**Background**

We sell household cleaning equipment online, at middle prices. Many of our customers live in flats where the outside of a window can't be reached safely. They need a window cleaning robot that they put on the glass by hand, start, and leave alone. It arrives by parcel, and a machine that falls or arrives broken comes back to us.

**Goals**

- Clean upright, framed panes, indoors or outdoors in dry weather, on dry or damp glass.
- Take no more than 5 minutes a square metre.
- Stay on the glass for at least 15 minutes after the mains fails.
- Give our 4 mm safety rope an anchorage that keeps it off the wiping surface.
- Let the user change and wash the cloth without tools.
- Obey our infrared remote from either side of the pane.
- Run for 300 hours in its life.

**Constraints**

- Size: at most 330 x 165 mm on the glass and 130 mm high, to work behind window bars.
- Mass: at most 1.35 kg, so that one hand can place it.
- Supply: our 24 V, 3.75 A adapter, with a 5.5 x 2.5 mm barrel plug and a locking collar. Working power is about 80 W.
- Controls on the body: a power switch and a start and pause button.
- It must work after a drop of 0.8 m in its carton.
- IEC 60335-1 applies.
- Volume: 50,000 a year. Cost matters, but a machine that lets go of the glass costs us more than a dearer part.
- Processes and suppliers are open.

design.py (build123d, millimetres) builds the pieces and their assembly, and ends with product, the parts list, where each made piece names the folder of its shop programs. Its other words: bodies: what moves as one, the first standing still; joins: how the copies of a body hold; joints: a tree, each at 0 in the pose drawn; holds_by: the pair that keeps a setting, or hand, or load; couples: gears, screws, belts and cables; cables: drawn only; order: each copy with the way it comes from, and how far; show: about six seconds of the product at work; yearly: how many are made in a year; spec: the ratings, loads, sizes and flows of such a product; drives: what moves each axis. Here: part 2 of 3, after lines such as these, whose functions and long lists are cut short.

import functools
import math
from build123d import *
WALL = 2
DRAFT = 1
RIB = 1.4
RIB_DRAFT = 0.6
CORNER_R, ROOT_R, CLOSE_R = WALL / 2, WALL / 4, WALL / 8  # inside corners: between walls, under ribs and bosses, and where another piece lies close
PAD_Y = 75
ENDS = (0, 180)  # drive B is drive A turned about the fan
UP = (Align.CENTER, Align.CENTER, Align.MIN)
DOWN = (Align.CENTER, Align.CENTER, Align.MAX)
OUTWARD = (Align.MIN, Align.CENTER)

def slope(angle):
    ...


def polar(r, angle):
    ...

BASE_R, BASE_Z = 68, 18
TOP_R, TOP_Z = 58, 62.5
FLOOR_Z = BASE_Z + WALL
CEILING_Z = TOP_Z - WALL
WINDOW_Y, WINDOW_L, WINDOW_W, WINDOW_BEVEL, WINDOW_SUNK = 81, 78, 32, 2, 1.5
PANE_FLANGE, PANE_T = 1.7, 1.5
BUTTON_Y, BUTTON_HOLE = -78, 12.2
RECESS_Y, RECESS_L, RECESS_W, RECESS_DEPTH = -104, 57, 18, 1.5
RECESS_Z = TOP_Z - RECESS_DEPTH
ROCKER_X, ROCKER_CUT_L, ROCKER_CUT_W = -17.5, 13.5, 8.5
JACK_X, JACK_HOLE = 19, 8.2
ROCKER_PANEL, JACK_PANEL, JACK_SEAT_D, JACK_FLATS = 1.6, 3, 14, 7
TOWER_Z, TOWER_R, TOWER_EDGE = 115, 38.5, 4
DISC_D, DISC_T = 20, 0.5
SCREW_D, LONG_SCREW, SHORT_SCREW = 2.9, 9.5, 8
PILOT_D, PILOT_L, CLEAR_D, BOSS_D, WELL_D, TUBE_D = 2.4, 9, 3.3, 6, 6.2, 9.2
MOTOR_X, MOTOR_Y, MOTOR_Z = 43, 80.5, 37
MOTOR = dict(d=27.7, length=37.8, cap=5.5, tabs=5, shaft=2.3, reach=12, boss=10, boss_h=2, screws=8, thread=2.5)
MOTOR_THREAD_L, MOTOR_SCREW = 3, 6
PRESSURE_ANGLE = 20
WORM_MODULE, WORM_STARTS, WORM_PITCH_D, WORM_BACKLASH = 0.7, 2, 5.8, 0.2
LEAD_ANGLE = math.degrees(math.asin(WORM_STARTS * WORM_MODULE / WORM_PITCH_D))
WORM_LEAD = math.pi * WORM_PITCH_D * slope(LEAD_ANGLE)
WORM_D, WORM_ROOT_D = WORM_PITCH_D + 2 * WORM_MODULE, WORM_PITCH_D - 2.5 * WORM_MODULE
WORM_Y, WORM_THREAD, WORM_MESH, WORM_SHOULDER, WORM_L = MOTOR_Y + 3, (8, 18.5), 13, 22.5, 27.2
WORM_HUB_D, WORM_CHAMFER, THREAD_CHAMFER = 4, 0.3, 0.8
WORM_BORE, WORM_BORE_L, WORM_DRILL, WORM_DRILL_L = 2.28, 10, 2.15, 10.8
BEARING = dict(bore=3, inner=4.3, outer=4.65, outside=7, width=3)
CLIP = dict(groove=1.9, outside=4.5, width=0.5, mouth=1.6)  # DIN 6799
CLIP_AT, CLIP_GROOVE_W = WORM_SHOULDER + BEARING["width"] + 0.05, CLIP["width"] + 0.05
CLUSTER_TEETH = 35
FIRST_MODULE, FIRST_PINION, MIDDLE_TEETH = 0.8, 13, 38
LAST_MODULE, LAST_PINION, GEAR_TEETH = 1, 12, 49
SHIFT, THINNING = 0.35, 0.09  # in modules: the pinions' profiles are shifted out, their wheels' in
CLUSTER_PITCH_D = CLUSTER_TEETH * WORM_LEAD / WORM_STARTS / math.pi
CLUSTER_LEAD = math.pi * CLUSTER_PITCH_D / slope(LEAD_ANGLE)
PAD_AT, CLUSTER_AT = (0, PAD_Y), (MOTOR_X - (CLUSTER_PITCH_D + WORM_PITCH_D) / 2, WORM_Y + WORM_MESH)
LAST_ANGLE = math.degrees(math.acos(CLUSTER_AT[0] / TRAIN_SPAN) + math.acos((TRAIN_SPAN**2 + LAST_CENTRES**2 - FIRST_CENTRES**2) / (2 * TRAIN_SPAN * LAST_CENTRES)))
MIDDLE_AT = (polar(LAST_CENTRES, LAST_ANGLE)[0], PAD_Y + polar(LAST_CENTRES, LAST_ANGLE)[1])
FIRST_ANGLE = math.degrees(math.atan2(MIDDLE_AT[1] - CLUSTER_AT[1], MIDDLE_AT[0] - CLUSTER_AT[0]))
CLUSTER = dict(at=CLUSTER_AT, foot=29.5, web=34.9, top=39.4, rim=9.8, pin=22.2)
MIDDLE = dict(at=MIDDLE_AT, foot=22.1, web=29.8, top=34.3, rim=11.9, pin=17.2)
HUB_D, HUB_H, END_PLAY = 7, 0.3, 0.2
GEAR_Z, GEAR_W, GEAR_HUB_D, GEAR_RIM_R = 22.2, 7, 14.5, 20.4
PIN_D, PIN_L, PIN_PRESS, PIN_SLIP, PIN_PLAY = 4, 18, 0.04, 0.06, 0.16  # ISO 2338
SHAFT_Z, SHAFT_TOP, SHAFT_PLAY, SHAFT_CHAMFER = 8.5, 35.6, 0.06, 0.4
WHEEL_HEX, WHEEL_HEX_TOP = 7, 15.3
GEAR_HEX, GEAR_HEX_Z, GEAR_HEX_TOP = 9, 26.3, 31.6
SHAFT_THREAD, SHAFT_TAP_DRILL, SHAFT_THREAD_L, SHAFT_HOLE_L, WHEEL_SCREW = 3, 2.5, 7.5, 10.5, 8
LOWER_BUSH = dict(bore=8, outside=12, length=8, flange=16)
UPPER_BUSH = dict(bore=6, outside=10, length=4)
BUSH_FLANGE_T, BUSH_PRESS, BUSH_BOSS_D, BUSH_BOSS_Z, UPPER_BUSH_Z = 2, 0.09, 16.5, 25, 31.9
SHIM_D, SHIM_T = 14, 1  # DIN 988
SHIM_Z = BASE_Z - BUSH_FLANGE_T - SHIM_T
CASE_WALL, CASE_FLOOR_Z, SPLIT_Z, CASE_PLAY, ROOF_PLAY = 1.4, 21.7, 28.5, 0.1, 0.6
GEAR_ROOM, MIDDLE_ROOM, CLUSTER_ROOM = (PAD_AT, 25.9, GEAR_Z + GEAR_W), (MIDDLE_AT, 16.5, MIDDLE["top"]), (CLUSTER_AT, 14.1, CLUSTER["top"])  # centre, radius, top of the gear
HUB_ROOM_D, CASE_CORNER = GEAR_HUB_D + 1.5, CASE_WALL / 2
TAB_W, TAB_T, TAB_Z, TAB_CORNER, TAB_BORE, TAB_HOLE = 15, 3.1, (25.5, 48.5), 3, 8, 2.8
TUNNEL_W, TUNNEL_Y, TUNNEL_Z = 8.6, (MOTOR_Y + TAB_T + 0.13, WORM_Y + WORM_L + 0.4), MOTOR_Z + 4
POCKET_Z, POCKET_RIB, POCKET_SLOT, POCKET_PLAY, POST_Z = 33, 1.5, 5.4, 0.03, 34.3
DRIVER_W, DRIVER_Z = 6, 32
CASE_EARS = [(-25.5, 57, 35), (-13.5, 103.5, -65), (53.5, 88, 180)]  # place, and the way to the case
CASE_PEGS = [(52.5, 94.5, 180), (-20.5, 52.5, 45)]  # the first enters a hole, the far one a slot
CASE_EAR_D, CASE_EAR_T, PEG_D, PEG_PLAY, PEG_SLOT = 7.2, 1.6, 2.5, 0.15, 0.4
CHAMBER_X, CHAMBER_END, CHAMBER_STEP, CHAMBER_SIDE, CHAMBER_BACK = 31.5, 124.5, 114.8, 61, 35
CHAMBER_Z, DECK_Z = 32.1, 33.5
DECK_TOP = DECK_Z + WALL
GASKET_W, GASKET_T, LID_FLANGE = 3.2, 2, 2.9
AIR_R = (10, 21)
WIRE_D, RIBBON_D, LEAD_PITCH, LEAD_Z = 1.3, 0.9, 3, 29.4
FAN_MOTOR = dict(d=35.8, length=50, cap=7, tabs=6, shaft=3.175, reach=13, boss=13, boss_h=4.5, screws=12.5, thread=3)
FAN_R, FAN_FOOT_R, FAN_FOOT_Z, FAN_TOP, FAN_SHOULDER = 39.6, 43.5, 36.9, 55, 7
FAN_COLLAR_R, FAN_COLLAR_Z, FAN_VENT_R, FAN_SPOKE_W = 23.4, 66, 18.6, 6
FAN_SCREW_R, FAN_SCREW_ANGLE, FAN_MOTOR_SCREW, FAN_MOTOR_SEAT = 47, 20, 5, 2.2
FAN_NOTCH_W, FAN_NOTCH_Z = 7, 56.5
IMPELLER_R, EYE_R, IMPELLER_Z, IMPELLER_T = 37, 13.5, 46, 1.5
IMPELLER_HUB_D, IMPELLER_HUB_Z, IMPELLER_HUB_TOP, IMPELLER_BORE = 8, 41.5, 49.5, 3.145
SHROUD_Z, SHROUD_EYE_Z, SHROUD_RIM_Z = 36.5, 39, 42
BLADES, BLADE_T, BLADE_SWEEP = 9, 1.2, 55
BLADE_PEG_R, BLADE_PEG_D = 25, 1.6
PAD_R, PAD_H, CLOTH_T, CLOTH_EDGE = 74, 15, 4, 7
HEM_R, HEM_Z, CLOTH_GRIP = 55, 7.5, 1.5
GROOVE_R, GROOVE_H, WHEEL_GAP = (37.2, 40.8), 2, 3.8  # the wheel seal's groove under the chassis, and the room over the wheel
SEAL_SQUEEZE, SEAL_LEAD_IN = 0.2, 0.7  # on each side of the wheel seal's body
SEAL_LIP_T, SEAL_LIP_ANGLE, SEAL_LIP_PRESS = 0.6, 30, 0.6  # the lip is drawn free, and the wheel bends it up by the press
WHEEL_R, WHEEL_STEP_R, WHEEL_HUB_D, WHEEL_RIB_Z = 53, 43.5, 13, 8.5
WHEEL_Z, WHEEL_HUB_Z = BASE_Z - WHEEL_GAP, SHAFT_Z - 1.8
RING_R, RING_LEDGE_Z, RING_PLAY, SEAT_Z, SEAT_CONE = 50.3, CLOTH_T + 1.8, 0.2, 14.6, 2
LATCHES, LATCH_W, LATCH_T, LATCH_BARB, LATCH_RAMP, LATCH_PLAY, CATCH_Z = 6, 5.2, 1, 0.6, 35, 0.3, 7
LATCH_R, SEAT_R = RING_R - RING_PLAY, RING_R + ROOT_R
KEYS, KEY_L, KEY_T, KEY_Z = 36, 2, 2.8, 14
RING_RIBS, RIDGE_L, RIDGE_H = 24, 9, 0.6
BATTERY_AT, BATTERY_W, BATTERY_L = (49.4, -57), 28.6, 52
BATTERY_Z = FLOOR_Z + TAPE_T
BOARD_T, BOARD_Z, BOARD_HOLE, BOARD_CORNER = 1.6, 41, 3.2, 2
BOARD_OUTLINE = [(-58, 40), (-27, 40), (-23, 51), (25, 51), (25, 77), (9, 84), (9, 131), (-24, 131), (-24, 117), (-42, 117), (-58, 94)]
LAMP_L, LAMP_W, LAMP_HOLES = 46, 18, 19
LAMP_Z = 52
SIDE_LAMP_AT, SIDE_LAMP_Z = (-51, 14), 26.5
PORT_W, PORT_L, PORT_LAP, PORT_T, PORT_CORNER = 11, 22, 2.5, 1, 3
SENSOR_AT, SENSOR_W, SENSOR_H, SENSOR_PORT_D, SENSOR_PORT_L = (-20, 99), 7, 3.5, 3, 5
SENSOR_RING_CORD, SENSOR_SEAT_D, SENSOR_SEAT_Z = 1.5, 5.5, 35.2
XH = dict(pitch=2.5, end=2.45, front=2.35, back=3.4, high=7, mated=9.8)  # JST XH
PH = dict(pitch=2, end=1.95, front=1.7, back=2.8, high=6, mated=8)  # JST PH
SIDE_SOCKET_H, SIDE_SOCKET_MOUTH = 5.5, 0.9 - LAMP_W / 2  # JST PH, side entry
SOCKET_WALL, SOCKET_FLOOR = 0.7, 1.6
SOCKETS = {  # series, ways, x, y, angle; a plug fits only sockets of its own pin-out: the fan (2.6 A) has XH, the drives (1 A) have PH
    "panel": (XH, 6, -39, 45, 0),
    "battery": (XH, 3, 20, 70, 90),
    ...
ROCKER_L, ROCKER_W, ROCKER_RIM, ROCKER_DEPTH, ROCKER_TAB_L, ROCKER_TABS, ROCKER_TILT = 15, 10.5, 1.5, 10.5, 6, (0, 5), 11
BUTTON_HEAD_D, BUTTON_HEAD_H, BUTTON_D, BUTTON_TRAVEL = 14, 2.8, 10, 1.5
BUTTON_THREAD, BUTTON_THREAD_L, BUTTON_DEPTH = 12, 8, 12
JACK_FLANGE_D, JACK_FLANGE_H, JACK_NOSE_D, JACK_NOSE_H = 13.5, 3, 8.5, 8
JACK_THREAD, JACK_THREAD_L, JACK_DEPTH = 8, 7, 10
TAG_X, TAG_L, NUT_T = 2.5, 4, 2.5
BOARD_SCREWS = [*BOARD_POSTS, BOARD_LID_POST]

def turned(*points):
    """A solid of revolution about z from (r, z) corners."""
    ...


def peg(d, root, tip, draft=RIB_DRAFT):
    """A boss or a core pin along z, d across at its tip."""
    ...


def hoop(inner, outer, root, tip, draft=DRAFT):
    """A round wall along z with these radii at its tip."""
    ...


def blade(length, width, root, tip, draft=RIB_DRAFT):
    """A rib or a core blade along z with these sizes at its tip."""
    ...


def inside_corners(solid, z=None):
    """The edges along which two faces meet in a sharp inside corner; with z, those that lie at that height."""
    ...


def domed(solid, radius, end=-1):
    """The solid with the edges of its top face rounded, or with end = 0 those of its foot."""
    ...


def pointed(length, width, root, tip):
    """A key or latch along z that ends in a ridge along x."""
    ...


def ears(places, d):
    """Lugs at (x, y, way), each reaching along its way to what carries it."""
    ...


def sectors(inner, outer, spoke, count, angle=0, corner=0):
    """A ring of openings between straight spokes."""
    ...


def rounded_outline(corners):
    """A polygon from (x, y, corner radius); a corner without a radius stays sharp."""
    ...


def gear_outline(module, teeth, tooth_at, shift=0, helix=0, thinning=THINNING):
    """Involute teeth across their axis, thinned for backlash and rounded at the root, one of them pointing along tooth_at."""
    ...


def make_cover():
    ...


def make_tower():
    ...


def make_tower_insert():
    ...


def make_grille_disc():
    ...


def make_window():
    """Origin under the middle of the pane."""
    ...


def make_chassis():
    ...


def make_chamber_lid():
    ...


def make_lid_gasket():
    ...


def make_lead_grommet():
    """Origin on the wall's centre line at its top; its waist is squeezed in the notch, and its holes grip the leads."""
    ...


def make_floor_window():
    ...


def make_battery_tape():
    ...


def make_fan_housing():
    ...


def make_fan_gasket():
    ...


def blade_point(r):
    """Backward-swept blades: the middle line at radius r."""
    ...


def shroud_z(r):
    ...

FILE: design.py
def make_impeller():
    with BuildPart() as vane:
        for z, thickness in ((IMPELLER_Z, BLADE_T + 0.2), (SHROUD_EYE_Z - 1, BLADE_T)):
            with BuildSketch(Plane.XY.offset(z)) as outline:
                SlotArc(Edge.make_three_point_arc(*[blade_point(r) for r in (EYE_R + 1.2, BLADE_PEG_R, IMPELLER_R - 1)]), thickness)
                with Locations(blade_point(BLADE_PEG_R)):
                    Circle((BLADE_PEG_D + 1 + thickness - BLADE_T) / 2)
                fillet(outline.vertices().sort_by_distance(blade_point(BLADE_PEG_R))[:4], CORNER_R)
        loft(ruled=True)
    with BuildPart() as impeller:
        add(peg(2 * (IMPELLER_R + ROOT_R), IMPELLER_Z, IMPELLER_Z + IMPELLER_T, 0))
        add(peg(IMPELLER_HUB_D - 1, IMPELLER_Z, IMPELLER_HUB_Z, 5))
        add(peg(IMPELLER_HUB_D, IMPELLER_Z + IMPELLER_T, IMPELLER_HUB_TOP))
        fillet(inside_corners(impeller), IMPELLER_T / 2)
        with PolarLocations(0, BLADES):
            add(vane.part)
        fillet(inside_corners(impeller, IMPELLER_Z), ROOT_R)
        # the blades end on the shroud's cone, and their roots run out at the rim
        add(turned((0, shroud_z(0)), (IMPELLER_R, SHROUD_RIM_Z), (IMPELLER_R, IMPELLER_HUB_TOP + 1), (0, IMPELLER_HUB_TOP + 1)), mode=Mode.INTERSECT)
        with PolarLocations(0, BLADES), Locations(blade_point(BLADE_PEG_R)):  # they set the shroud for welding
            add(peg(BLADE_PEG_D, IMPELLER_Z, shroud_z(BLADE_PEG_R) - 1.2, 0))
        bore = IMPELLER_BORE / 2
        add(turned((0, IMPELLER_HUB_Z), (bore, IMPELLER_HUB_Z), (bore, IMPELLER_HUB_TOP - 0.4), (bore + 0.4, IMPELLER_HUB_TOP), (0, IMPELLER_HUB_TOP)), mode=Mode.SUBTRACT)
    return impeller.part


def make_impeller_shroud():
    neck = EYE_R + IMPELLER_T
    with BuildPart() as shroud:
        add(turned((EYE_R, SHROUD_Z), (neck, SHROUD_Z), (neck + 0.1, shroud_z(neck) - IMPELLER_T), (IMPELLER_R, SHROUD_RIM_Z - IMPELLER_T), (IMPELLER_R, SHROUD_RIM_Z), (EYE_R + 0.05, shroud_z(EYE_R + 0.05))))
        with PolarLocations(0, BLADES), Locations(blade_point(BLADE_PEG_R)):
            add(peg(BLADE_PEG_D + 0.1, SHROUD_Z, SHROUD_RIM_Z, 0), mode=Mode.SUBTRACT)
    return shroud.part


# ---------------------------------------------------------------- drives


def gear_rooms(grow, lower=False):
    """The rooms of gears and worm over the gearbox's split, or under it; or the skin that lies grow outside them."""
    end = lambda roof: CASE_FLOOR_Z - grow if lower else roof + grow
    corner, tip = CASE_CORNER + grow, 0 if lower else -1
    with BuildPart() as tunnel:  # square at the motor's end, where the worm comes in
        with Locations((MOTOR_X, sum(TUNNEL_Y) / 2)):
            add(blade(TUNNEL_W + 2 * grow, TUNNEL_Y[1] - TUNNEL_Y[0] + 2 * grow, SPLIT_Z, end(TUNNEL_Z)))
        fillet([edge for edge in tunnel.edges() if edge.center().Y > TUNNEL_Y[0] + 1 and abs(edge.center().Z - SPLIT_Z) > 1], corner)
    with BuildPart() as rooms:
        for at, radius, top in (GEAR_ROOM, MIDDLE_ROOM, CLUSTER_ROOM):
            with Locations(at):
                add(domed(peg(2 * (radius + grow), SPLIT_Z, end(top + ROOF_PLAY)), corner, tip))
        add(tunnel.part)
        if not lower:
            with Locations(PAD_AT):
                add(domed(peg(HUB_ROOM_D + 2 * grow, SPLIT_Z, UPPER_BUSH_Z + grow), CASE_CORNER + grow / 4))
    return rooms.part


def seat(d, mouth, bottom, lead_in=0.3):
    """A blind bore without draft, chamfered at its mouth."""
    return turned((0, mouth), (d / 2 + lead_in, mouth), (d / 2, mouth + math.copysign(lead_in, bottom - mouth)), (d / 2, bottom), (0, bottom))


def bush_seat():
    """The lip over the bush carries the washer that catches the shaft when the robot is pulled off the glass."""
    with BuildPart() as bore:
        with Locations(PAD_AT):
            add(seat(LOWER_BUSH["outside"] - BUSH_PRESS, BASE_Z, BASE_Z - BUSH_FLANGE_T + LOWER_BUSH["length"] + 0.1, 0.5))
            add(peg(LOWER_BUSH["bore"] + 0.4, BASE_Z, BUSH_BOSS_Z, 0))
    return bore.part


def motor_holes():
    """Pilot, way for the worm and screw holes in the motor's tab."""
    with BuildPart() as holes:
        with Locations(MOTOR_PLACE):
            add(seat(MOTOR["boss"] + 0.1, 0, MOTOR["boss_h"] + 0.1))
            Cylinder(TAB_BORE / 2, TAB_T + 0.2, align=UP)
            with GridLocations(0, 2 * MOTOR["screws"], 1, 2):
                Cylinder(TAB_HOLE / 2, TAB_T + 0.2, align=UP)
    return holes.part


def driver_way():
    """Lets the driver in to the motor's lower screw; a tongue of the tray shuts it."""
    with BuildPart() as way:
        with Locations((MOTOR_X, TUNNEL_Y[1] + CASE_WALL / 2)):
            add(blade(DRIVER_W, 2 * CASE_WALL, SPLIT_Z, DRIVER_Z, 3))
    return way.part


def tab_way():
    """The notch in the tray for the foot of the motor's tab."""
    with BuildPart() as way:
        with Locations((MOTOR_X, TUNNEL_Y[0] - CASE_WALL / 2)):
            add(blade(TUNNEL_W - 0.4, 2 * CASE_WALL, SPLIT_Z, TAB_Z[0] - CASE_PLAY, 3))
    return way.part


def make_gearbox_cover():
    bearing_y, bush_top = WORM_Y + WORM_SHOULDER, UPPER_BUSH_Z + UPPER_BUSH["length"]
    pocket_y = bearing_y - POCKET_RIB
    with BuildPart() as tab:  # the motor is screwed to its upright back
        for z in (SPLIT_Z, TAB_Z[1]):
            grow = (MOTOR_Z + MOTOR["screws"] - z) * slope(RIB_DRAFT)
            with BuildSketch(Plane.XY.offset(z)), Locations((MOTOR_X, MOTOR_Y)):
                Rectangle(TAB_W + 2 * grow, TAB_T + grow, align=(Align.CENTER, Align.MIN))
        loft(ruled=True)
        fillet(tab.edges().filter_by(Axis.Y, tolerance=DRAFT).group_by(Axis.Z)[-1], TAB_CORNER)
        with Locations((MOTOR_X, MOTOR_Y, SPLIT_Z)):
            Box(TUNNEL_W - 0.4 - 2 * CASE_PLAY, TAB_T, SPLIT_Z - TAB_Z[0], align=(Align.CENTER, Align.MIN, Align.MAX))
    with BuildPart() as pocket:  # the bearing slides in from below, between two ribs that touch its outer ring only
        with Locations((MOTOR_X, (pocket_y + TUNNEL_Y[1] + 0.5) / 2)):
            add(blade(TUNNEL_W + 0.5, TUNNEL_Y[1] + 0.5 - pocket_y, TUNNEL_Z, POCKET_Z))
        with Locations(CLUSTER_AT):
            add(peg(2 * CLUSTER_ROOM[1], SPLIT_Z, TUNNEL_Z), mode=Mode.SUBTRACT)
        for width, start, length in ((POCKET_SLOT, pocket_y - 1, TUNNEL_Y[1] - pocket_y + 1), (BEARING["outside"] + POCKET_PLAY, bearing_y, BEARING["width"] + POCKET_PLAY)):
            with BuildSketch(Plane.XZ.offset(-start - length)), Locations((MOTOR_X, MOTOR_Z - 5)):
                SlotCenterToCenter(10, width, rotation=90)
            extrude(amount=length, mode=Mode.SUBTRACT)
    with BuildPart() as cover:
        add(gear_rooms(CASE_WALL))
        with Locations(PAD_AT):
            add(domed(peg(UPPER_BUSH["outside"] + 3.5, UPPER_BUSH_Z, bush_top + 1.2), CORNER_R))
        fillet(inside_corners(cover), CASE_CORNER)
        with BuildSketch(Plane.XY.offset(SPLIT_Z)):
            add(ears(CASE_EARS + CASE_PEGS, CASE_EAR_D))
        extrude(amount=CASE_EAR_T)
        fillet(inside_corners(cover, SPLIT_Z + CASE_EAR_T), ROOT_R)
        add(tab.part)
        with Locations((MOTOR_X - TUNNEL_W / 2 - CASE_WALL, TUNNEL_Y[0] + CASE_WALL)):  # fills the slit between tab, tunnel and cluster room
            add(blade(2 * CASE_WALL, 4 * CASE_WALL - 1, SPLIT_Z, TUNNEL_Z))
        add(gear_rooms(0), mode=Mode.SUBTRACT)
        add(pocket.part)
        add(driver_way(), mode=Mode.SUBTRACT)
        add(motor_holes(), mode=Mode.SUBTRACT)
        with Locations(PAD_AT):
            add(seat(UPPER_BUSH["outside"] - BUSH_PRESS, UPPER_BUSH_Z, bush_top, 0.5), mode=Mode.SUBTRACT)
        for gear in (CLUSTER, MIDDLE):
            face_z = gear["web"] + WALL + HUB_H + END_PLAY
            with Locations(gear["at"]):
                add(peg(HUB_D, gear["top"] + ROOF_PLAY, face_z))
                fillet(inside_corners(cover, gear["top"] + ROOF_PLAY), CASE_CORNER)
                add(seat(PIN_D - PIN_PRESS, face_z, gear["pin"] + PIN_L), mode=Mode.SUBTRACT)
        with Locations(*[ear[:2] for ear in CASE_EARS]):
            add(peg(CLEAR_D, SPLIT_Z, SPLIT_Z + CASE_EAR_T, 0), mode=Mode.SUBTRACT)
        with Locations(*[ear[:2] for ear in CASE_PEGS]):
            tip_z = SPLIT_Z - CASE_EAR_T - 0.4
            add(turned((0, SPLIT_Z), (PEG_D / 2, SPLIT_Z), (PEG_D / 2, tip_z + 0.4), (PEG_D / 2 - 0.4, tip_z), (0, tip_z)))
    return cover.part


def make_gearbox_tray():
    """Two pegs place it on the cover; the bosses of bush and middle pin place it in the chassis."""
    under_z, rib_end = CASE_FLOOR_Z - CASE_WALL, GEAR_RIM_R - 1.5
    (x0, y0, _), (x1, y1, _) = CASE_PEGS
    with BuildPart() as post:  # shuts the bearing's pocket
        with Locations((MOTOR_X, WORM_Y + WORM_SHOULDER + BEARING["width"] / 2)):
            add(blade(BEARING["outside"] - 0.6, BEARING["width"] - 0.8, CASE_FLOOR_Z, POST_Z))
            with Locations((0, 0, MOTOR_Z)):
                Cylinder((BEARING["outside"] + POCKET_PLAY) / 2, BEARING["width"], rotation=(90, 0, 0), mode=Mode.SUBTRACT)
    with BuildPart() as tray:
        add(gear_rooms(CASE_WALL, lower=True))
        with BuildSketch(Plane.XY.offset(SPLIT_Z)):
            add(ears(CASE_EARS + CASE_PEGS, CASE_EAR_D))
        extrude(amount=-CASE_EAR_T)
        fillet(inside_corners(tray, SPLIT_Z - CASE_EAR_T), CLOSE_R)
        add(gear_rooms(0, lower=True), mode=Mode.SUBTRACT)
        add(tab_way(), mode=Mode.SUBTRACT)
        add(post.part)
        with Locations((MOTOR_X, TUNNEL_Y[1] + CASE_WALL / 2 + 0.08)):
            add(blade(DRIVER_W - CASE_PLAY, CASE_WALL - 0.1, SPLIT_Z, DRIVER_Z - CASE_PLAY))
        with Locations(PAD_AT):
            add(peg(BUSH_BOSS_D, CASE_FLOOR_Z, BUSH_BOSS_Z))
            add(peg(BUSH_BOSS_D, under_z, BASE_Z, 0))
            with PolarLocations((BUSH_BOSS_D / 2 - 1 + rib_end) / 2, 6):
                add(domed(blade(rib_end - BUSH_BOSS_D / 2 + 1, 1, CASE_FLOOR_Z, BUSH_BOSS_Z - 0.7), CLOSE_R))
        with Locations(MIDDLE_AT):
            tip_z = MIDDLE["pin"] - END_PLAY - 1.2
            add(turned((0, under_z), (HUB_D / 2, under_z), (HUB_D / 2, BASE_Z), (HUB_D / 2 - 0.4, tip_z), (0, tip_z)))
        with Locations(CLUSTER_AT):
            add(peg(HUB_D, CASE_FLOOR_Z, CLUSTER["foot"] - END_PLAY))
        for at, reach in ((PAD_AT, GEAR_RIM_R), (MIDDLE_AT, HUB_D), (CLUSTER_AT, HUB_D)):
            fillet([edge for edge in inside_corners(tray) if math.dist(tuple(edge.center())[:2], at) < reach], ROOT_R)
        add(bush_seat(), mode=Mode.SUBTRACT)
        with Locations(MIDDLE_AT):
            add(peg(HUB_D, CASE_FLOOR_Z, MIDDLE["foot"] - END_PLAY))
        for gear in (CLUSTER, MIDDLE):
            with Locations(gear["at"]):
                add(seat(PIN_D + PIN_SLIP, gear["foot"] - END_PLAY, gear["pin"] - END_PLAY), mode=Mode.SUBTRACT)
        with BuildSketch(Plane.XY.offset(SPLIT_Z)):
            with Locations(*[ear[:2] for ear in CASE_EARS]):
                Circle(CLEAR_D / 2)
            with Locations((x0, y0)):
                Circle((PEG_D + PEG_PLAY) / 2)
            with Locations((x1, y1)):
                SlotCenterToCenter(PEG_SLOT, PEG_D + PEG_PLAY, rotation=math.degrees(math.atan2(y1 - y0, x1 - x0)))
        extrude(amount=-CASE_EAR_T, mode=Mode.SUBTRACT)
    return tray.part


def worm_groove_width(d):
    return WORM_LEAD / WORM_STARTS / 2 + (d - WORM_PITCH_D) * slope(PRESSURE_ANGLE)


def make_worm():
    """Right hand, two starts; the hub's end is at z = 0."""
    pitch = WORM_LEAD / WORM_STARTS
    first = WORM_MESH - 5 * pitch
    with BuildPart() as groove:
        with BuildSketch(Plane.XZ):
            corners = [(d / 2, worm_groove_width(d) / 2) for d in (WORM_ROOT_D, WORM_D + 0.4)]
            Polygon(*[(r, first - w) for r, w in corners], *[(r, first + w) for r, w in corners[::-1]], align=None)
        sweep(path=Edge.make_helix(WORM_LEAD, WORM_LEAD, WORM_PITCH_D / 2, center=(0, 0, first)), is_frenet=True)
    with BuildPart() as worm:
        hub, tip, journal, neck = WORM_HUB_D / 2, WORM_D / 2, BEARING["bore"] / 2, CLIP["groove"] / 2
        (start, end), c, t = WORM_THREAD, WORM_CHAMFER, THREAD_CHAMFER
        add(turned((0, 0), (hub, 0), (hub, start), (tip - t, start), (tip, start + t), (tip, end - t), (tip - t, end), (hub, end), (hub, WORM_SHOULDER), (journal, WORM_SHOULDER),
                   (journal, CLIP_AT), (neck, CLIP_AT), (neck, CLIP_AT + CLIP_GROOVE_W), (journal, CLIP_AT + CLIP_GROOVE_W), (journal, WORM_L - c), (journal - c, WORM_L), (0, WORM_L)))
        add(seat(WORM_BORE, 0, WORM_BORE_L, c), mode=Mode.SUBTRACT)
        add(turned((0, 0), (WORM_DRILL / 2, 0), (WORM_DRILL / 2, WORM_DRILL_L), (0, WORM_DRILL_L + WORM_DRILL / 2 * slope(20))), mode=Mode.SUBTRACT)
        for turn in range(8):
            with Locations((0, 0, turn * pitch)):
                add(groove.part, mode=Mode.SUBTRACT, clean=False)
    return worm.part


def stepped_gear(size, pinion, wheel, twist=0):
    """A pinion under a dished wheel, to turn on a pin; the wheel's teeth may wind by twist."""
    with BuildPart() as gear:
        with BuildSketch(Plane.XY.offset(size["foot"])):
            add(pinion)
        extrude(amount=size["web"] - size["foot"])
        if twist:
            add(Solid.extrude_linear_with_rotation(Pos(Z=size["web"]) * wheel.face(), (0, 0, size["web"]), (0, 0, size["top"] - size["web"]), twist))
        else:
            with BuildSketch(Plane.XY.offset(size["web"])):
                add(wheel)
            extrude(amount=size["top"] - size["web"])
        hub_top, bore = size["web"] + WALL + HUB_H, (PIN_D + PIN_PLAY) / 2
        add(peg(2 * size["rim"], size["top"], size["web"] + WALL), mode=Mode.SUBTRACT)
        add(peg(HUB_D, size["web"] + WALL, hub_top, 0))
        add(turned((0, size["foot"]), (bore, size["foot"]), (bore, hub_top - 0.3), (bore + 0.3, hub_top), (0, hub_top)), mode=Mode.SUBTRACT)
    return gear.part


def make_cluster_gear(blank=False):
    """Its wheel's teeth are right-hand helical, at the worm's lead angle; the blank has a plain rim in their place."""
    turn = lambda rise: 360 * rise / CLUSTER_LEAD
    pinion = gear_outline(FIRST_MODULE, FIRST_PINION, FIRST_ANGLE, SHIFT)
    if blank:
        return stepped_gear(CLUSTER, pinion, Circle(CLUSTER_PITCH_D / 2 + WORM_MODULE))
    wheel = gear_outline(WORM_MODULE, CLUSTER_TEETH, turn(CLUSTER["web"] - MOTOR_Z), helix=LEAD_ANGLE, thinning=WORM_BACKLASH / WORM_MODULE)
    return stepped_gear(CLUSTER, pinion, wheel, turn(CLUSTER["top"] - CLUSTER["web"]))


def make_middle_gear():
    pinion = gear_outline(LAST_MODULE, LAST_PINION, LAST_ANGLE + 180, SHIFT)
    return stepped_gear(MIDDLE, pinion, gear_outline(FIRST_MODULE, MIDDLE_TEETH, FIRST_ANGLE + 180 + 180 / MIDDLE_TEETH, -SHIFT))


def make_output_gear():
    top, web_top, hub_top = GEAR_Z + GEAR_W, GEAR_HEX_Z + WALL, GEAR_HEX_TOP - 0.1
    with BuildPart() as gear:
        with BuildSketch(Plane.XY.offset(GEAR_Z)):
            add(gear_outline(LAST_MODULE, GEAR_TEETH, LAST_ANGLE + 180 / GEAR_TEETH, -SHIFT))
        extrude(amount=GEAR_W)
        for face, web in ((GEAR_Z, GEAR_HEX_Z), (top, web_top)):
            add(peg(2 * GEAR_RIM_R, face, web), mode=Mode.SUBTRACT)
        add(peg(GEAR_HUB_D, web_top, hub_top))
        with BuildSketch(Plane.XY.offset(GEAR_HEX_Z)):
            RegularPolygon(GEAR_HEX / 2 - 0.02, 6, major_radius=False)
        extrude(amount=GEAR_W, mode=Mode.SUBTRACT)
    return gear.part


def make_output_shaft():
    """Turned from hexagon bar."""
    lower, upper, c = (LOWER_BUSH["bore"] - SHAFT_PLAY) / 2, (UPPER_BUSH["bore"] - SHAFT_PLAY) / 2, SHAFT_CHAMFER
    land = GEAR_HEX / 2 - 0.1
    with BuildPart() as shaft:
        with BuildSketch(Plane.XY.offset(SHAFT_Z)):
            RegularPolygon(GEAR_HEX / 2, 6, major_radius=False)
        extrude(amount=SHAFT_TOP - SHAFT_Z)
        add(turned((0, SHAFT_Z), (lower - c, SHAFT_Z), (lower, SHAFT_Z + c), (lower, GEAR_HEX_Z), (land + 1, GEAR_HEX_Z), (land + 1, GEAR_HEX_TOP - 1), (land, GEAR_HEX_TOP),
                   (upper, GEAR_HEX_TOP), (upper, SHAFT_TOP - c), (upper - c, SHAFT_TOP), (0, SHAFT_TOP)), mode=Mode.INTERSECT)
        with BuildSketch(Plane.XY.offset(SHAFT_Z)):
            Circle(GEAR_HEX)
            RegularPolygon(WHEEL_HEX / 2, 6, major_radius=False, mode=Mode.SUBTRACT)
        extrude(amount=WHEEL_HEX_TOP - SHAFT_Z, mode=Mode.SUBTRACT)
        add(turned((0, SHAFT_Z), (SHAFT_THREAD / 2, SHAFT_Z), (SHAFT_THREAD / 2, SHAFT_Z + SHAFT_THREAD_L), (SHAFT_TAP_DRILL / 2, SHAFT_Z + SHAFT_THREAD_L),
                   (SHAFT_TAP_DRILL / 2, SHAFT_Z + SHAFT_HOLE_L - 0.75), (0, SHAFT_Z + SHAFT_HOLE_L)), mode=Mode.SUBTRACT)
    return shaft.part


# ---------------------------------------------------------------- pads


def seat_z(r):
    """The flat cone on which wheel and ring seal; the vacuum presses it shut."""
    return SEAT_Z + (r - SEAT_R) * slope(SEAT_CONE)


def ramp_z(r):
    """The ring's catch, a ramp that lets go when the ring is peeled off."""
    return CATCH_Z - (r - RING_R) * slope(LATCH_RAMP)


def barb_outline():
    """A latch's outer face as (r, z), from its root to the barb's tip."""
    return [(LATCH_R, SEAT_Z), *[(r, ramp_z(r) - LATCH_PLAY) for r in (LATCH_R, RING_R + LATCH_BARB)]]


def make_pad_wheel():
    web_z, top, nose_z = WHEEL_Z - WALL, SEAT_Z + WALL, CLOTH_T + 0.4
    with BuildPart() as latch:
        add(turned((LATCH_R - LATCH_T - 0.1, SEAT_Z), (LATCH_R - LATCH_T, nose_z), (LATCH_R - 0.1, nose_z), *barb_outline()[::-1]))
        with Locations((LATCH_R, 0)):
            add(pointed(LATCH_W, LATCH_W, SEAT_Z + 1, nose_z), mode=Mode.INTERSECT)
    with BuildPart() as ribs:
        rib_end = RING_R - KEY_L - 1
        with PolarLocations((rib_end + WHEEL_HUB_D / 2 - 1) / 2, LATCHES, 180 / LATCHES):
            add(domed(blade(rib_end - WHEEL_HUB_D / 2 + 1, RIB, SEAT_Z + 0.1, WHEEL_RIB_Z), CLOSE_R, 0))
        add(peg(2 * WHEEL_STEP_R + 2, top, WHEEL_Z - WALL / 2, 45), mode=Mode.SUBTRACT)
    with BuildPart() as wheel:
        add(turned((0, web_z), (WHEEL_STEP_R + 0.6, web_z), (WHEEL_STEP_R + 3.1, SEAT_Z), (SEAT_R, SEAT_Z), (WHEEL_R, seat_z(WHEEL_R)), (WHEEL_R, top),
                   (WHEEL_STEP_R + 2.5, top), (WHEEL_STEP_R, WHEEL_Z), (0, WHEEL_Z)))
        add(peg(WHEEL_HUB_D, web_z, WHEEL_HUB_Z))
        fillet(inside_corners(wheel), CORNER_R)
        add(peg(WHEEL_HUB_D, web_z, SHIM_Z))
        add(ribs.part)
        fillet(inside_corners(wheel), ROOT_R)
        with BuildSketch(Plane.XY.offset(web_z)):
            add(sectors(*AIR_R, 4, LATCHES, 180 / LATCHES, CORNER_R))
        extrude(amount=WALL, mode=Mode.SUBTRACT)
        with PolarLocations(0, LATCHES):  # they lie between the ring's keys and carry the torque
            add(latch.part)
        fillet(inside_corners(wheel, SEAT_Z), ROOT_R)
        with BuildSketch(Plane.XY.offset(SHAFT_Z)):
            RegularPolygon(WHEEL_HEX / 2 + 0.05, 6, major_radius=False)
        with BuildSketch(Plane.XY.offset(SHIM_Z)):
            RegularPolygon(WHEEL_HEX / 2 + 0.12, 6, major_radius=False)
        loft(ruled=True, mode=Mode.SUBTRACT)
        add(peg(SHAFT_THREAD + 0.3, WHEEL_HUB_Z, SHAFT_Z, 0), mode=Mode.SUBTRACT)
    return wheel.part


def seal_lip_outline():
    """The seal's free lip as (r, z): the root of its face, its sealing edge, and the tip and root of its back."""
    root_r, root_z, edge_z = GROOVE_R[0] - SEAL_SQUEEZE, BASE_Z - GROOVE_H, WHEEL_Z - SEAL_LIP_PRESS
    edge_r = root_r + (root_z - edge_z) / slope(SEAL_LIP_ANGLE)
    out, up = polar(SEAL_LIP_T, 90 - SEAL_LIP_ANGLE)
    return [(root_r, root_z), (edge_r, edge_z), (edge_r + out, edge_z + up), (root_r + out + up / slope(SEAL_LIP_ANGLE), root_z)]


def make_wheel_seal():
    """Silicone, 50 Shore A, squeezed into its groove; the lip points outward, so the outside air presses it on the wheel."""
    root, edge, tip, back = seal_lip_outline()
    outer = GROOVE_R[1] + SEAL_SQUEEZE
    with BuildPart() as seal:
        with BuildSketch(Plane.XZ) as section:
            Polygon(root, edge, tip, back, (outer, root[1]), (outer, BASE_Z), (root[0], BASE_Z), align=None)
            chamfer(section.vertices().group_by(Axis.Y)[-1], SEAL_LEAD_IN)
            fillet(section.vertices().sort_by_distance(back)[0], CLOSE_R)
        revolve(axis=Axis.Z)
    return seal.part


def make_cloth_ring():
    outer, rim_z, corner = PAD_R - CLOTH_T + CLOTH_GRIP, PAD_H - CLOTH_T, CLOTH_EDGE - CLOTH_T
    relief, mouth, collar = RING_R + LATCH_BARB + 0.4, RING_R + 0.7, WHEEL_R - 0.4
    with BuildPart() as keys:  # a latch fits between any two
        with PolarLocations(RING_R - KEY_L / 2, KEYS, 180 / KEYS):
            add(pointed(KEY_L + 1.4, KEY_T, CATCH_Z, KEY_Z))
        add(peg(2 * (RING_R - KEY_L), KEY_Z, CATCH_Z), mode=Mode.SUBTRACT)
    with BuildPart() as ring:
        with BuildSketch(Plane.XZ) as section:
            Polygon((relief + 0.1, CLOTH_T), (outer - 0.1, CLOTH_T), (outer, rim_z - corner), (outer - 1.2, rim_z - 0.8), (outer - 2.2, rim_z - 0.8), (outer - 2.4, RING_LEDGE_Z),
                    (collar + 0.2, RING_LEDGE_Z), (collar, seat_z(collar)), (mouth, seat_z(mouth)), (RING_R + 0.12, SEAT_Z - 1), (RING_R, CATCH_Z), (relief, ramp_z(relief)), align=None)
            fillet(section.vertices().group_by(Axis.Y)[0].sort_by(Axis.X)[-1], corner)
        revolve(axis=Axis.Z)
        with PolarLocations((collar + outer) / 2 - 1, RING_RIBS, 180 / RING_RIBS):
            add(blade(outer - collar - 1, 1, RING_LEDGE_Z, HEM_Z - 0.2))
            add(blade(RIDGE_L, 0.8, CLOTH_T, CLOTH_T - RIDGE_H, 20))  # bites into the cloth, which would slip on smooth PP
        add(keys.part)
    return ring.part


def cloth_form(inset):
    """The wiping face and its side, up to the seam."""
    with BuildPart() as form:
        with Locations((0, 0, inset)):
            Cylinder(PAD_R - inset, HEM_Z - inset, align=UP)
        fillet(form.edges().filter_by(GeomType.CIRCLE).sort_by(Axis.Z)[0], CLOTH_EDGE - inset)
    return form.part


def hem_form(inset):
    """The hem, from the seam over the ring's rim and down again."""
    with BuildPart() as form:
        add(hoop(HEM_R + inset, PAD_R - inset, HEM_Z, PAD_H - inset, 0))
        fillet(form.edges().filter_by(GeomType.CIRCLE).group_by(Axis.Z)[-1], CLOTH_EDGE - inset)
    return form.part


def make_cloth():
    with BuildPart() as cloth:
        add(cloth_form(0))
        add(cloth_form(CLOTH_T), mode=Mode.SUBTRACT)
    return cloth.part


def make_cloth_hem():
    """Elastic knit, sewn to the cloth; it holds it on the ring."""
    with BuildPart() as hem:
        add(hem_form(0))
        add(hem_form(CLOTH_T), mode=Mode.SUBTRACT)
    return hem.part


# ---------------------------------------------------------------- boards


def make_main_board():
    with BuildPart() as board:
        with BuildSketch():
            add(rounded_outline([(x, y, BOARD_CORNER) for x, y in BOARD_OUTLINE]))
            with Locations(*BOARD_SCREWS):
                Circle(BOARD_HOLE / 2, mode=Mode.SUBTRACT)
        extrude(amount=BOARD_T)
    return board.part


def make_lamp_board():
    with BuildPart() as board:
        with BuildSketch():
            RectangleRounded(LAMP_W, LAMP_L, BOARD_CORNER)
            with GridLocations(0, 2 * LAMP_HOLES, 1, 2):
                Circle(BOARD_HOLE / 2, mode=Mode.SUBTRACT)
        extrude(amount=BOARD_T)
    return board.part

# ---------------------------------------------------------------- bought parts


def make_motor(size, vented=False):
    """Front face on z = 0, the can below it, screws along x and terminals along y."""
    r, rear = size["d"] / 2, -size["length"]
    with BuildPart() as motor:
        Cylinder(r, size["length"] - size["cap"], align=DOWN)
        fillet(motor.faces().sort_by(Axis.Z)[-1].edges(), 0.9)
        Cylinder(r - 0.5, size["length"], align=DOWN)
        Cylinder(size["boss"] / 2, size["boss_h"], align=UP)
        Cylinder(size["shaft"] / 2 + 0.02, 2 * size["boss_h"] + 12, mode=Mode.SUBTRACT)
        with Locations((0, 0, rear)):
            Cylinder(size["boss"] / 2, size["tabs"] / 2, align=DOWN)  # rear bearing
            with GridLocations(0, 2 * terminal_r(size), 1, 2):
                Box(size["d"] / 10, 0.4, size["tabs"], align=DOWN)
        with GridLocations(2 * size["screws"], 0, 2, 1):
            Cylinder(size["thread"] / 2, 2 * MOTOR_THREAD_L + 1, mode=Mode.SUBTRACT)
        if vented:
            with BuildSketch(Plane.XY.offset(rear)):
                add(sectors(0.45 * r, 0.55 * r, 4, 4))
            extrude(amount=3, mode=Mode.SUBTRACT)
            with Locations((0, r, -12), (0, -r, -12)):
                Box(0.7 * r, 4, 6, mode=Mode.SUBTRACT)
    return motor.part


def terminal_r(size):
    return size["d"] / 3


def make_motor_shaft(size):
    with BuildPart() as shaft:
        with Locations((0, 0, size["reach"])):
            Cylinder(size["shaft"] / 2, size["reach"] + size["boss_h"] + 5.9, align=DOWN)
        chamfer(shaft.edges().group_by(Axis.Z)[-1], 0.2)
    return shaft.part


def make_bush(size):
    """Its body hangs from z = 0, and its flange, if it has one, stands there."""
    flange_t = BUSH_FLANGE_T if "flange" in size else 0
    with BuildPart() as bush:
        with Locations((0, 0, flange_t)):
            Cylinder(size["outside"] / 2, size["length"], align=DOWN)
        if flange_t:
            Cylinder(size["flange"] / 2, flange_t, align=UP)
        Hole(size["bore"] / 2)
        rims = bush.edges().filter_by(GeomType.CIRCLE).group_by(Axis.Z)
        chamfer(rims[0] + rims[-1], 0.4)
    return bush.part


def make_bearing_ring(inner, outer):
    with BuildPart() as ring:
        Cylinder(BEARING[outer] / 2, BEARING["width"], align=UP)
        if outer == "outside":
            chamfer(ring.edges().filter_by(GeomType.CIRCLE), 0.3)
        Hole(BEARING[inner] / 2)
    return ring.part


def make_clip():
    """Open toward +x."""
    with BuildPart() as clip:
        with BuildSketch():
            Circle(CLIP["outside"] / 2)
            Circle(CLIP["groove"] / 2, mode=Mode.SUBTRACT)
            Rectangle(CLIP["outside"], CLIP["mouth"], align=OUTWARD, mode=Mode.SUBTRACT)
        extrude(amount=CLIP["width"])
    return clip.part


def make_shim():
    with BuildPart() as shim:
        Cylinder(SHIM_D / 2, SHIM_T, align=UP)
        Hole(LOWER_BUSH["bore"] / 2 + 0.05)
    return shim.part


def make_cluster_pin():
    with BuildPart() as pin:
        Cylinder(PIN_D / 2, PIN_L, align=UP)
        chamfer(pin.edges().filter_by(GeomType.CIRCLE), PIN_D / 10)
    return pin.part


def make_pan_screw(d, length, head_d, head_h, point):
    with BuildPart() as screw:
        tip = d / 10 if point > d / 2 else d / 2 - point
        add(turned((0, -length), (tip, -length), (d / 2, point - length), (d / 2, 0), (head_d / 2, 0), (head_d / 2, head_h), (0, head_h)))
        fillet(screw.edges().group_by(Axis.Z)[-1], 0.45 * head_h)
        with Locations((0, 0, head_h)), PolarLocations(0, 2, 0, 180):
            Box(head_d / 2, d / 5, 0.6 * head_h, align=DOWN, mode=Mode.SUBTRACT)
    return screw.part


def make_battery():
    """Four 14500 cells, two by two, in their sleeve."""
    with BuildPart() as pack:
        Box(BATTERY_W, BATTERY_L, BATTERY_W, align=UP)
        fillet(pack.edges().filter_by(Axis.Y), BATTERY_W / 4 - 0.1)
    return pack.part


def make_pressure_sensor():
    with BuildPart() as sensor:
        Box(SENSOR_W, SENSOR_W, SENSOR_H, align=DOWN)
        Cylinder(SENSOR_PORT_D / 2, SENSOR_H + SENSOR_PORT_L, align=DOWN)
        chamfer(sensor.edges().group_by(Axis.Z)[0], 0.4)
        with Locations((0, 0, -SENSOR_H)):
            Cylinder(0.5, SENSOR_PORT_L, align=DOWN, mode=Mode.SUBTRACT)
        with GridLocations(SENSOR_W + 1.5, 2.54, 2, 3):
            Box(1.5, 0.5, 0.3, align=DOWN)
    return sensor.part


def make_sensor_ring():
    with BuildPart() as ring:
        Torus((SENSOR_PORT_D + SENSOR_RING_CORD) / 2, SENSOR_RING_CORD / 2)
    return ring.part


def plug_outline(series, ways):
    """A plug seen along its wires, with the two keys that run in the socket's slots."""
    span = (ways - 1) * series["pitch"]
    with BuildSketch() as outline:
        with Locations((0, (series["front"] - series["back"]) / 2)):
            Rectangle(span + 2 * (series["end"] - SOCKET_WALL), series["front"] + series["back"] - 2 * SOCKET_WALL)
        with Locations((0, series["front"] - SOCKET_WALL)), GridLocations(span, 0, 2, 1):
            Rectangle(0.8, SOCKET_WALL)
    return outline.sketch


def make_socket(series, ways):
    with BuildPart() as socket:
        with Locations((0, (series["front"] - series["back"]) / 2)):
            Box((ways - 1) * series["pitch"] + 2 * series["end"], series["front"] + series["back"], series["high"], align=UP)
        with BuildSketch(Plane.XY.offset(SOCKET_FLOOR)):
            add(plug_outline(series, ways))
            with GridLocations(series["pitch"], 0, ways, 1):
                Circle(0.32, mode=Mode.SUBTRACT)
        extrude(amount=series["high"], mode=Mode.SUBTRACT)
    return socket.part


def make_plug(series, ways):
    with BuildPart() as plug:
        with BuildSketch(Plane.XY.offset(SOCKET_FLOOR)):
            add(plug_outline(series, ways))
        extrude(amount=series["mated"] - SOCKET_FLOOR)
        with GridLocations(series["pitch"], 0, ways, 1):
            Cylinder(0.32, series["high"], align=UP, mode=Mode.SUBTRACT)
    return plug.part


def make_side_socket():
    """Drawn like an upright socket, mouth at +z; its face at -y lies on the board."""
    with BuildPart() as socket:
        with Locations((0, PH["front"] - SIDE_SOCKET_H / 2, PH["high"])):
            Box(5 * PH["pitch"] + 2 * PH["end"] + 2, SIDE_SOCKET_H, PH["high"], align=DOWN)
        with BuildSketch(Plane.XY.offset(SOCKET_FLOOR)):
            add(plug_outline(PH, 6))
            with GridLocations(PH["pitch"], 0, 6, 1):
                Circle(0.32, mode=Mode.SUBTRACT)
        extrude(amount=PH["high"], mode=Mode.SUBTRACT)
    return socket.part


def make_rocker_housing():
    with BuildPart() as housing:
        Box(ROCKER_L, ROCKER_W, ROCKER_RIM, align=UP)
        fillet(housing.edges().filter_by(Axis.Z), 1)
        chamfer(housing.faces().sort_by(Axis.Z)[-1].edges(), 0.5)
        Box(ROCKER_CUT_L - 0.3, ROCKER_CUT_W - 0.3, ROCKER_DEPTH, align=DOWN)
        with BuildSketch(Plane.XZ):  # snap wedges
            end = ROCKER_CUT_L / 2 - 0.2
            Polygon((end, -ROCKER_PANEL + 0.3), (end + 0.75, -ROCKER_PANEL - 0.5), (end, -0.65 * ROCKER_DEPTH), align=None)
            mirror(about=Plane.YZ)
        extrude(amount=0.22 * ROCKER_CUT_W, both=True)
        with Locations((0, 0, -4)):
            Box(ROCKER_CUT_L - 2.3, ROCKER_CUT_W - 1.7, ROCKER_L, align=UP, mode=Mode.SUBTRACT)
        with Locations((0, 0, ROCKER_RIM / 2)):
            Cylinder(0.65, ROCKER_CUT_W - 0.8, rotation=(90, 0, 0), mode=Mode.SUBTRACT)
        with Locations(*[(x, 0, -ROCKER_DEPTH) for x in ROCKER_TABS]):
            Box(0.8, 2.8, ROCKER_TAB_L, align=DOWN)
    return housing.part


def make_rocker():
    """Origin on its pivot, drawn level."""
    r, dip = ROCKER_CUT_L / 2 - 1.3, ROCKER_RIM / 2 + 0.3
    with BuildPart() as rocker:
        with BuildSketch(Plane.XZ):
            Circle(r)
            Polygon((0, dip), (-r, dip + r * slope(ROCKER_TILT)), (-r, -2), (r, -2), (r, dip + r * slope(ROCKER_TILT)), align=None, mode=Mode.INTERSECT)
        extrude(amount=ROCKER_CUT_W / 2 - 1, both=True)
        Cylinder(0.6, ROCKER_CUT_W - 0.9, rotation=(90, 0, 0))
    return rocker.part


def make_button_body():
    with BuildPart() as body:
        Cone(BUTTON_HEAD_D / 2, BUTTON_D / 2 + 0.8, BUTTON_HEAD_H, align=UP)
        Cylinder(BUTTON_THREAD / 2, BUTTON_THREAD_L, align=DOWN)
        Cylinder(BUTTON_THREAD / 2 - 0.6, BUTTON_DEPTH, align=DOWN)
        with Locations((0, 0, -BUTTON_DEPTH)), GridLocations(2 * TAG_X, 0, 2, 1):
            Box(0.5, 2.2, TAG_L, align=DOWN)
        with Locations((0, 0, -BUTTON_TRAVEL)):
            Cylinder(BUTTON_D / 2 + 0.1, BUTTON_DEPTH, align=UP, mode=Mode.SUBTRACT)
    return body.part


def make_button():
    with BuildPart() as button:
        Cylinder(BUTTON_D / 2, BUTTON_HEAD_H + 0.2, align=UP)
        fillet(button.edges().sort_by(Axis.Z)[-1], 0.25)
    return button.part


def make_panel_nut(thread, across):
    with BuildPart() as nut:
        with BuildSketch():
            RegularPolygon(across / 2, 6, major_radius=False)
            Circle(thread / 2, mode=Mode.SUBTRACT)
        extrude(amount=-NUT_T)
    return nut.part


def make_jack():
    """For a 5.5 x 2.5 barrel plug with a screw collar."""
    with BuildPart() as jack:
        Cylinder(JACK_FLANGE_D / 2, JACK_FLANGE_H, align=UP)
        chamfer(jack.edges().sort_by(Axis.Z)[-1], 1)
        Cylinder(JACK_NOSE_D / 2, JACK_NOSE_H, align=UP)
        chamfer(jack.edges().sort_by(Axis.Z)[-1], 0.4)
        with BuildSketch():
            Circle(JACK_THREAD / 2)
            Rectangle(JACK_THREAD, JACK_FLATS, mode=Mode.INTERSECT)
        extrude(amount=-JACK_THREAD_L)
        Cylinder(JACK_THREAD / 2 - 0.6, JACK_DEPTH, align=DOWN)
        add(hoop(1.2, 2.9, -1, JACK_NOSE_H, 0), mode=Mode.SUBTRACT)
        add(peg(2.6, JACK_NOSE_H, JACK_NOSE_H - 2.5, 0), mode=Mode.SUBTRACT)
        with Locations((0, 0, -JACK_DEPTH)), GridLocations(2 * TAG_X, 0, 2, 1):
            Box(0.5, 2.2, TAG_L, align=DOWN)
    return jack.part


# ---------------------------------------------------------------- places

FLIP = Rot(X=180)
ALONG_Y = Rot(X=-90)
MOTOR_PLACE = Pos(MOTOR_X, MOTOR_Y, MOTOR_Z) * ALONG_Y
FAN_MOTOR_PLACE = Pos(Z=FAN_TOP) * FLIP
LAMP_PLACES = [Pos(0, WINDOW_Y, LAMP_Z) * Rot(Z=180), Pos(*SIDE_LAMP_AT, SIDE_LAMP_Z + BOARD_T) * FLIP]
LAMP_SOCKET = Location(Plane((SIDE_SOCKET_MOUTH + PH["high"], 0, PH["front"] - SIDE_SOCKET_H), x_dir=(0, 1, 0), z_dir=(-1, 0, 0)))


def socket_place(name):
    _, _, x, y, angle = SOCKETS[name]
    return Pos(x, y, BOARD_Z + BOARD_T) * Rot(Z=angle)


# ---------------------------------------------------------------- wiring

RISE, SINK, NORTH, SOUTH, EAST, WEST = (0, 0, 1), (0, 0, -1), (0, 1, 0), (0, -1, 0), (1, 0, 0), (-1, 0, 0)
HARNESS_Z = 57.6  # between the fan housing and the cover


def wire(colour, *way, d=WIRE_D):
    """A lead through points; a point may come with its direction, else it takes that of its neighbours."""
    points = [Vector(p if len(p) == 3 else p[0]) for p in way]
    through = []
    for k, p in enumerate(way):
        heading = Vector(p[1]) if len(p) == 2 else (points[k + 1] - points[k]).normalized() + (points[k] - points[k - 1]).normalized()
        through.append(["frame", [round(v, 2) for v in points[k]], [round(v, 3) for v in heading.normalized()]])
    return {"d": d, "finish": f"{colour} plastic", "through": through}


def plug_pin(place, series, ways, k):
    return tuple((place * Pos((k - (ways - 1) / 2) * series["pitch"], 0, series["mated"])).position)


def board_pin(name, k):
    return plug_pin(socket_place(name), *SOCKETS[name][:2], k)


def leaving(name, k, toward, reach=5.2, straight=0):
    """A lead rises from its plug and bends over toward this bearing."""
    x, y, z = board_pin(name, k)
    dx, dy = polar(1, toward)
    return ((x, y, z), RISE), ((x + reach * dx, y + reach * dy, z + straight + reach), (dx, dy, 0))


def loom(way, left):
    """One lead's place in a flat bundle that runs through these (x, y, z, bearing)."""
    return [((x + polar(left, bearing + 90)[0], y + polar(left, bearing + 90)[1], z), (*polar(1, bearing), 0)) for x, y, z, bearing in way]


def panel_leads():
    """They go the long way round, so that the cover can be lifted and the plug pulled."""
    rocker_z, button_z, jack_z = RECESS_Z - ROCKER_DEPTH - 3.5, TOP_Z - BUTTON_DEPTH - 2.5, RECESS_Z - JACK_DEPTH - 2
    rocker = [ROCKER_X + x for x in ROCKER_TABS]
    way = [(-41.5, 0, HARNESS_Z, -90), (-43, -62, HARNESS_Z - 1, -90), (-38, -99, HARNESS_Z - 1, -65), (-18, -117, 55, -15), (6, -120, 53, 10)]
    runs = [(*leaving("panel", k, -90), *loom(way, 1.7 * (k - 2.5))) for k in range(6)]
    leads = [
        wire("yellow", *runs[0][:5], (-29, -116, 49), ((rocker[0], RECESS_Y - 1.4, rocker_z), NORTH)),
        wire("white", *runs[1][:4], (-35, -88, 55), (-14, -91, 49), ((-TAG_X, BUTTON_Y - 1.1, button_z), NORTH)),
        wire("black", ((TAG_X, BUTTON_Y - 1.1, button_z), SOUTH), ((rocker[1], RECESS_Y + 1.4, rocker_z), SOUTH)),
        wire("black", ((rocker[1] + 0.4, RECESS_Y, rocker_z), EAST), (JACK_X - 6, RECESS_Y + 10, rocker_z), ((JACK_X + TAG_X, RECESS_Y + 1.1, jack_z), SOUTH)),
    ]
    for k, (colour, side) in enumerate((("black", 1), ("black", 1), ("red", -1), ("red", -1))):
        leads.append(wire(colour, *runs[k + 2], ((JACK_X + side * TAG_X, RECESS_Y - 1.1, jack_z + 0.7 * (-1) ** k), NORTH)))
    return leads


def drive_leads():
    """They rise as high as the leads of the taller plugs, and cross over them."""
    leads, straight = [], XH["mated"] - PH["mated"]
    for k, colour in enumerate(("red", "black")):
        side = 2 * k - 1
        x = MOTOR_X + side * LEAD_PITCH / 2
        tag = (MOTOR_X + side * (terminal_r(MOTOR) - 0.2), MOTOR_Y - MOTOR["length"] - 1.6, MOTOR_Z - 1)
        inside = [((x, CHAMBER_BACK - 7.5, LEAD_Z + 5), SINK), ((x, CHAMBER_BACK - 2.5, LEAD_Z), NORTH), ((x, CHAMBER_BACK + 2.2, LEAD_Z), NORTH), (tag, (side, 0, 0.55))]
        turned_round = [tuple((-v[0], -v[1], v[2]) for v in point) for point in inside]
        leads.append(wire(colour, *leaving("drive A", k, -50, straight=straight), (31 + 2 * k, 33 + k, 55), (x - 1, 27.6, 44), *inside))
        leads.append(wire(colour, *leaving("drive B", k, -35 + 8 * k, straight=straight), (-47.5 + 1.6 * k, 64, 59), (-49.6 + 1.6 * k, 36, 54), (-48 - 1.6 * k, 0, 48), (-x - 0.5, -21, 44.5), *turned_round))
    return leads


def fan_leads():
    tag_y, tag_z, motor_top = terminal_r(FAN_MOTOR), FAN_TOP + FAN_MOTOR["length"] + 3.5, FAN_TOP + FAN_MOTOR["length"]
    climb = lambda x: (((x, FAN_COLLAR_R + 2.5, FAN_NOTCH_Z + 1.5), SOUTH), ((x, FAN_COLLAR_R - 2.6, FAN_NOTCH_Z + 6.6), RISE), ((x, FAN_COLLAR_R - 3.4, motor_top - 3), RISE))
    return [
        wire("black", *leaving("fan", 0, -70), *climb(-1), (-4, 14, tag_z + 0.7), (-8.5, 0, tag_z + 0.7), ((-1, 0.2 - tag_y, tag_z), (0.6, -1, 0))),
        wire("red", *leaving("fan", 1, -70), *climb(1), ((1, tag_y + 0.2, tag_z), SOUTH)),
    ]


def battery_leads():
    x, face = BATTERY_AT[0] - 4, BATTERY_AT[1] + BATTERY_L / 2
    return [wire(colour, *leaving("battery", k, -40), (40 + 1.6 * k, 44, 56), (x + 2 + 1.6 * k, 10, 50), ((x + 1.6 * k, face, BATTERY_Z + 22), SOUTH))
            for k, colour in enumerate(("red", "yellow", "black"))]


def ribbons():
    """The cover's ribbon lies in a loop round the sound duct, long enough to lift the cover."""
    loop = [(-43, 93, 55, 90), (-30, 110, 55, 40), (0, 124, 54.5, 0), (24, 112, 54, -50), (31, 95, 52.5, -95)]
    leads = []
    for k in range(6):
        end = plug_pin(LAMP_PLACES[0] * LAMP_SOCKET, PH, 6, 5 - k)
        leads.append(wire("white", *leaving("lamp", k, 180, 4.5), *loom(loop, 1.1 * (2.5 - k)), (end, WEST), d=RIBBON_D))
        x, y, z = plug_pin(LAMP_PLACES[1] * LAMP_SOCKET, PH, 6, 5 - k)
        leads.append(wire("white", *leaving("side lamp", k, 215, 4), (-61.5, y + 21, 47), ((x - 3.6, y + 1.5, z + 4), (0, -0.5, -1)), ((x, y, z), EAST), d=RIBBON_D))
    return leads


if __name__ == "__main__":
    ends = [Rot(Z=end) for end in ENDS]
    pads = [end * Pos(Y=PAD_Y) for end in ends]
    motors = [end * MOTOR_PLACE for end in ends]
    worms = [place * Pos(Z=WORM_Y - MOTOR_Y) for place in motors]
    insert, grommet, lamp_board = make_tower_insert(), make_lead_grommet(), make_lamp_board()
    tray, case_cover = make_gearbox_tray(), make_gearbox_cover()
    worm, cluster, middle, gear, shaft = make_worm(), make_cluster_gear(), make_middle_gear(), make_output_gear(), make_output_shaft()
    outer_ring, inner_ring, clip = make_bearing_ring("outer", "outside"), make_bearing_ring("bore", "inner"), make_clip()
    wheel, seal, ring, cloth, hem = make_pad_wheel(), make_wheel_seal(), make_cloth_ring(), make_cloth(), make_cloth_hem()
    motor, motor_shaft, pin, shim = make_motor(MOTOR), make_motor_shaft(MOTOR), make_cluster_pin(), make_shim()
    lower_bush, upper_bush = make_bush(LOWER_BUSH), make_bush(UPPER_BUSH)
    long_screw, short_screw = (make_pan_screw(SCREW_D, length, 5.5, 2.4, 2.3) for length in (LONG_SCREW, SHORT_SCREW))
    motor_screw = make_pan_screw(MOTOR["thread"], MOTOR_SCREW, 5, 2.1, 0.3)
    fan_motor_screw, wheel_screw = (make_pan_screw(3, length, 5.6, 2.4, 0.35) for length in (FAN_MOTOR_SCREW, WHEEL_SCREW))
    drive_socket, drive_plug = make_socket(PH, 2), make_plug(PH, 2)
    lamp_socket, lamp_plug, side_socket = make_socket(PH, 6), make_plug(PH, 6), make_side_socket()
    drive_sockets = [socket_place(name) for name in ("drive A", "drive B")]
    lamp_sockets = [socket_place(name) for name in ("lamp", "side lamp")]
    side_sockets = [place * LAMP_SOCKET for place in LAMP_PLACES]
    assembly = Compound(children=[
        Location() * make_chassis(),  # Chassis-1
        Location() * make_cover(),  # Cover-1
        Location() * make_tower(),  # Tower-1
        *[end * insert for end in ends],  # Tower insert
        Pos(Z=TOWER_Z - DISC_T) * make_grille_disc(),  # Grille disc-1
        Pos(0, WINDOW_Y, CEILING_Z - PANE_T) * make_window(),  # Window-1
        Pos(*SIDE_LAMP_AT, FLOOR_Z - PORT_T / 2) * make_floor_window(),  # Floor window-1
        Location() * make_chamber_lid(),  # Chamber lid-1
        Pos(Z=DECK_Z - GASKET_T) * make_lid_gasket(),  # Lid gasket-1
        *[end * Pos(MOTOR_X, CHAMBER_BACK, CHAMBER_Z) * Rot(X=90) * grommet for end in ends],  # Lead grommet
        Pos(Z=DECK_TOP) * make_fan_gasket(),  # Fan gasket-1
        Location() * make_fan_housing(),  # Fan housing-1
        FAN_MOTOR_PLACE * make_motor(FAN_MOTOR, vented=True),  # Fan motor-1
        FAN_MOTOR_PLACE * make_motor_shaft(FAN_MOTOR),  # Fan motor shaft-1
        Location() * make_impeller(),  # Impeller-1
        Location() * make_impeller_shroud(),  # Impeller shroud-1
        *[place * Rot(Z=90) * motor for place in motors],  # Drive motor
        *[place * motor_shaft for place in motors],  # Drive motor shaft
        *[end * case_cover for end in ends],  # Gearbox cover
        *[end * tray for end in ends],  # Gearbox tray
        *[place * worm for place in worms],  # Worm
        *[place * Pos(Z=WORM_SHOULDER) * outer_ring for place in worms],  # Worm bearing outer ring
        *[place * Pos(Z=WORM_SHOULDER) * inner_ring for place in worms],  # Worm bearing inner ring
        *[place * Pos(Z=CLIP_AT) * Rot(Z=-90) * clip for place in worms],  # Worm clip
        *[end * Pos(*CLUSTER_AT) * cluster for end in ends],  # Cluster gear
        *[end * Pos(*MIDDLE_AT) * middle for end in ends],  # Middle gear
        *[end * Pos(*size["at"], size["pin"]) * pin for end in ends for size in (CLUSTER, MIDDLE)],  # Cluster pin
        *[place * gear for place in pads],  # Output gear
        *[place * shaft for place in pads],  # Output shaft
        *[place * Pos(Z=BASE_Z) * FLIP * lower_bush for place in pads],  # Lower bush
        *[place * Pos(Z=UPPER_BUSH_Z) * FLIP * upper_bush for place in pads],  # Upper bush
        *[place * Pos(Z=z) * shim for z in (SHIM_Z, BUSH_BOSS_Z) for place in pads],  # Thrust washer
        *[place * seal for place in pads],  # Wheel seal
        *[place * wheel for place in pads],  # Pad wheel
        *[place * ring for place in pads],  # Cloth ring
        *[place * cloth for place in pads],  # Cloth
        *[place * hem for place in pads],  # Cloth hem
        Pos(*BATTERY_AT, FLOOR_Z) * make_battery_tape(),  # Battery tape-1
        Pos(*BATTERY_AT, BATTERY_Z) * make_battery(),  # Battery-1
        Pos(Z=BOARD_Z) * make_main_board(),  # Main board-1
        *[place * lamp_board for place in LAMP_PLACES],  # Lamp board
        Pos(*SENSOR_AT, BOARD_Z) * make_pressure_sensor(),  # Pressure sensor-1
        Pos(*SENSOR_AT, SENSOR_SEAT_Z + SENSOR_RING_CORD / 2) * make_sensor_ring(),  # Sensor O-ring-1
        socket_place("panel") * make_socket(XH, 6),  # Panel socket-1
        socket_place("panel") * make_plug(XH, 6),  # Panel plug-1
        socket_place("battery") * make_socket(XH, 3),  # Battery socket-1
        socket_place("battery") * make_plug(XH, 3),  # Battery plug-1
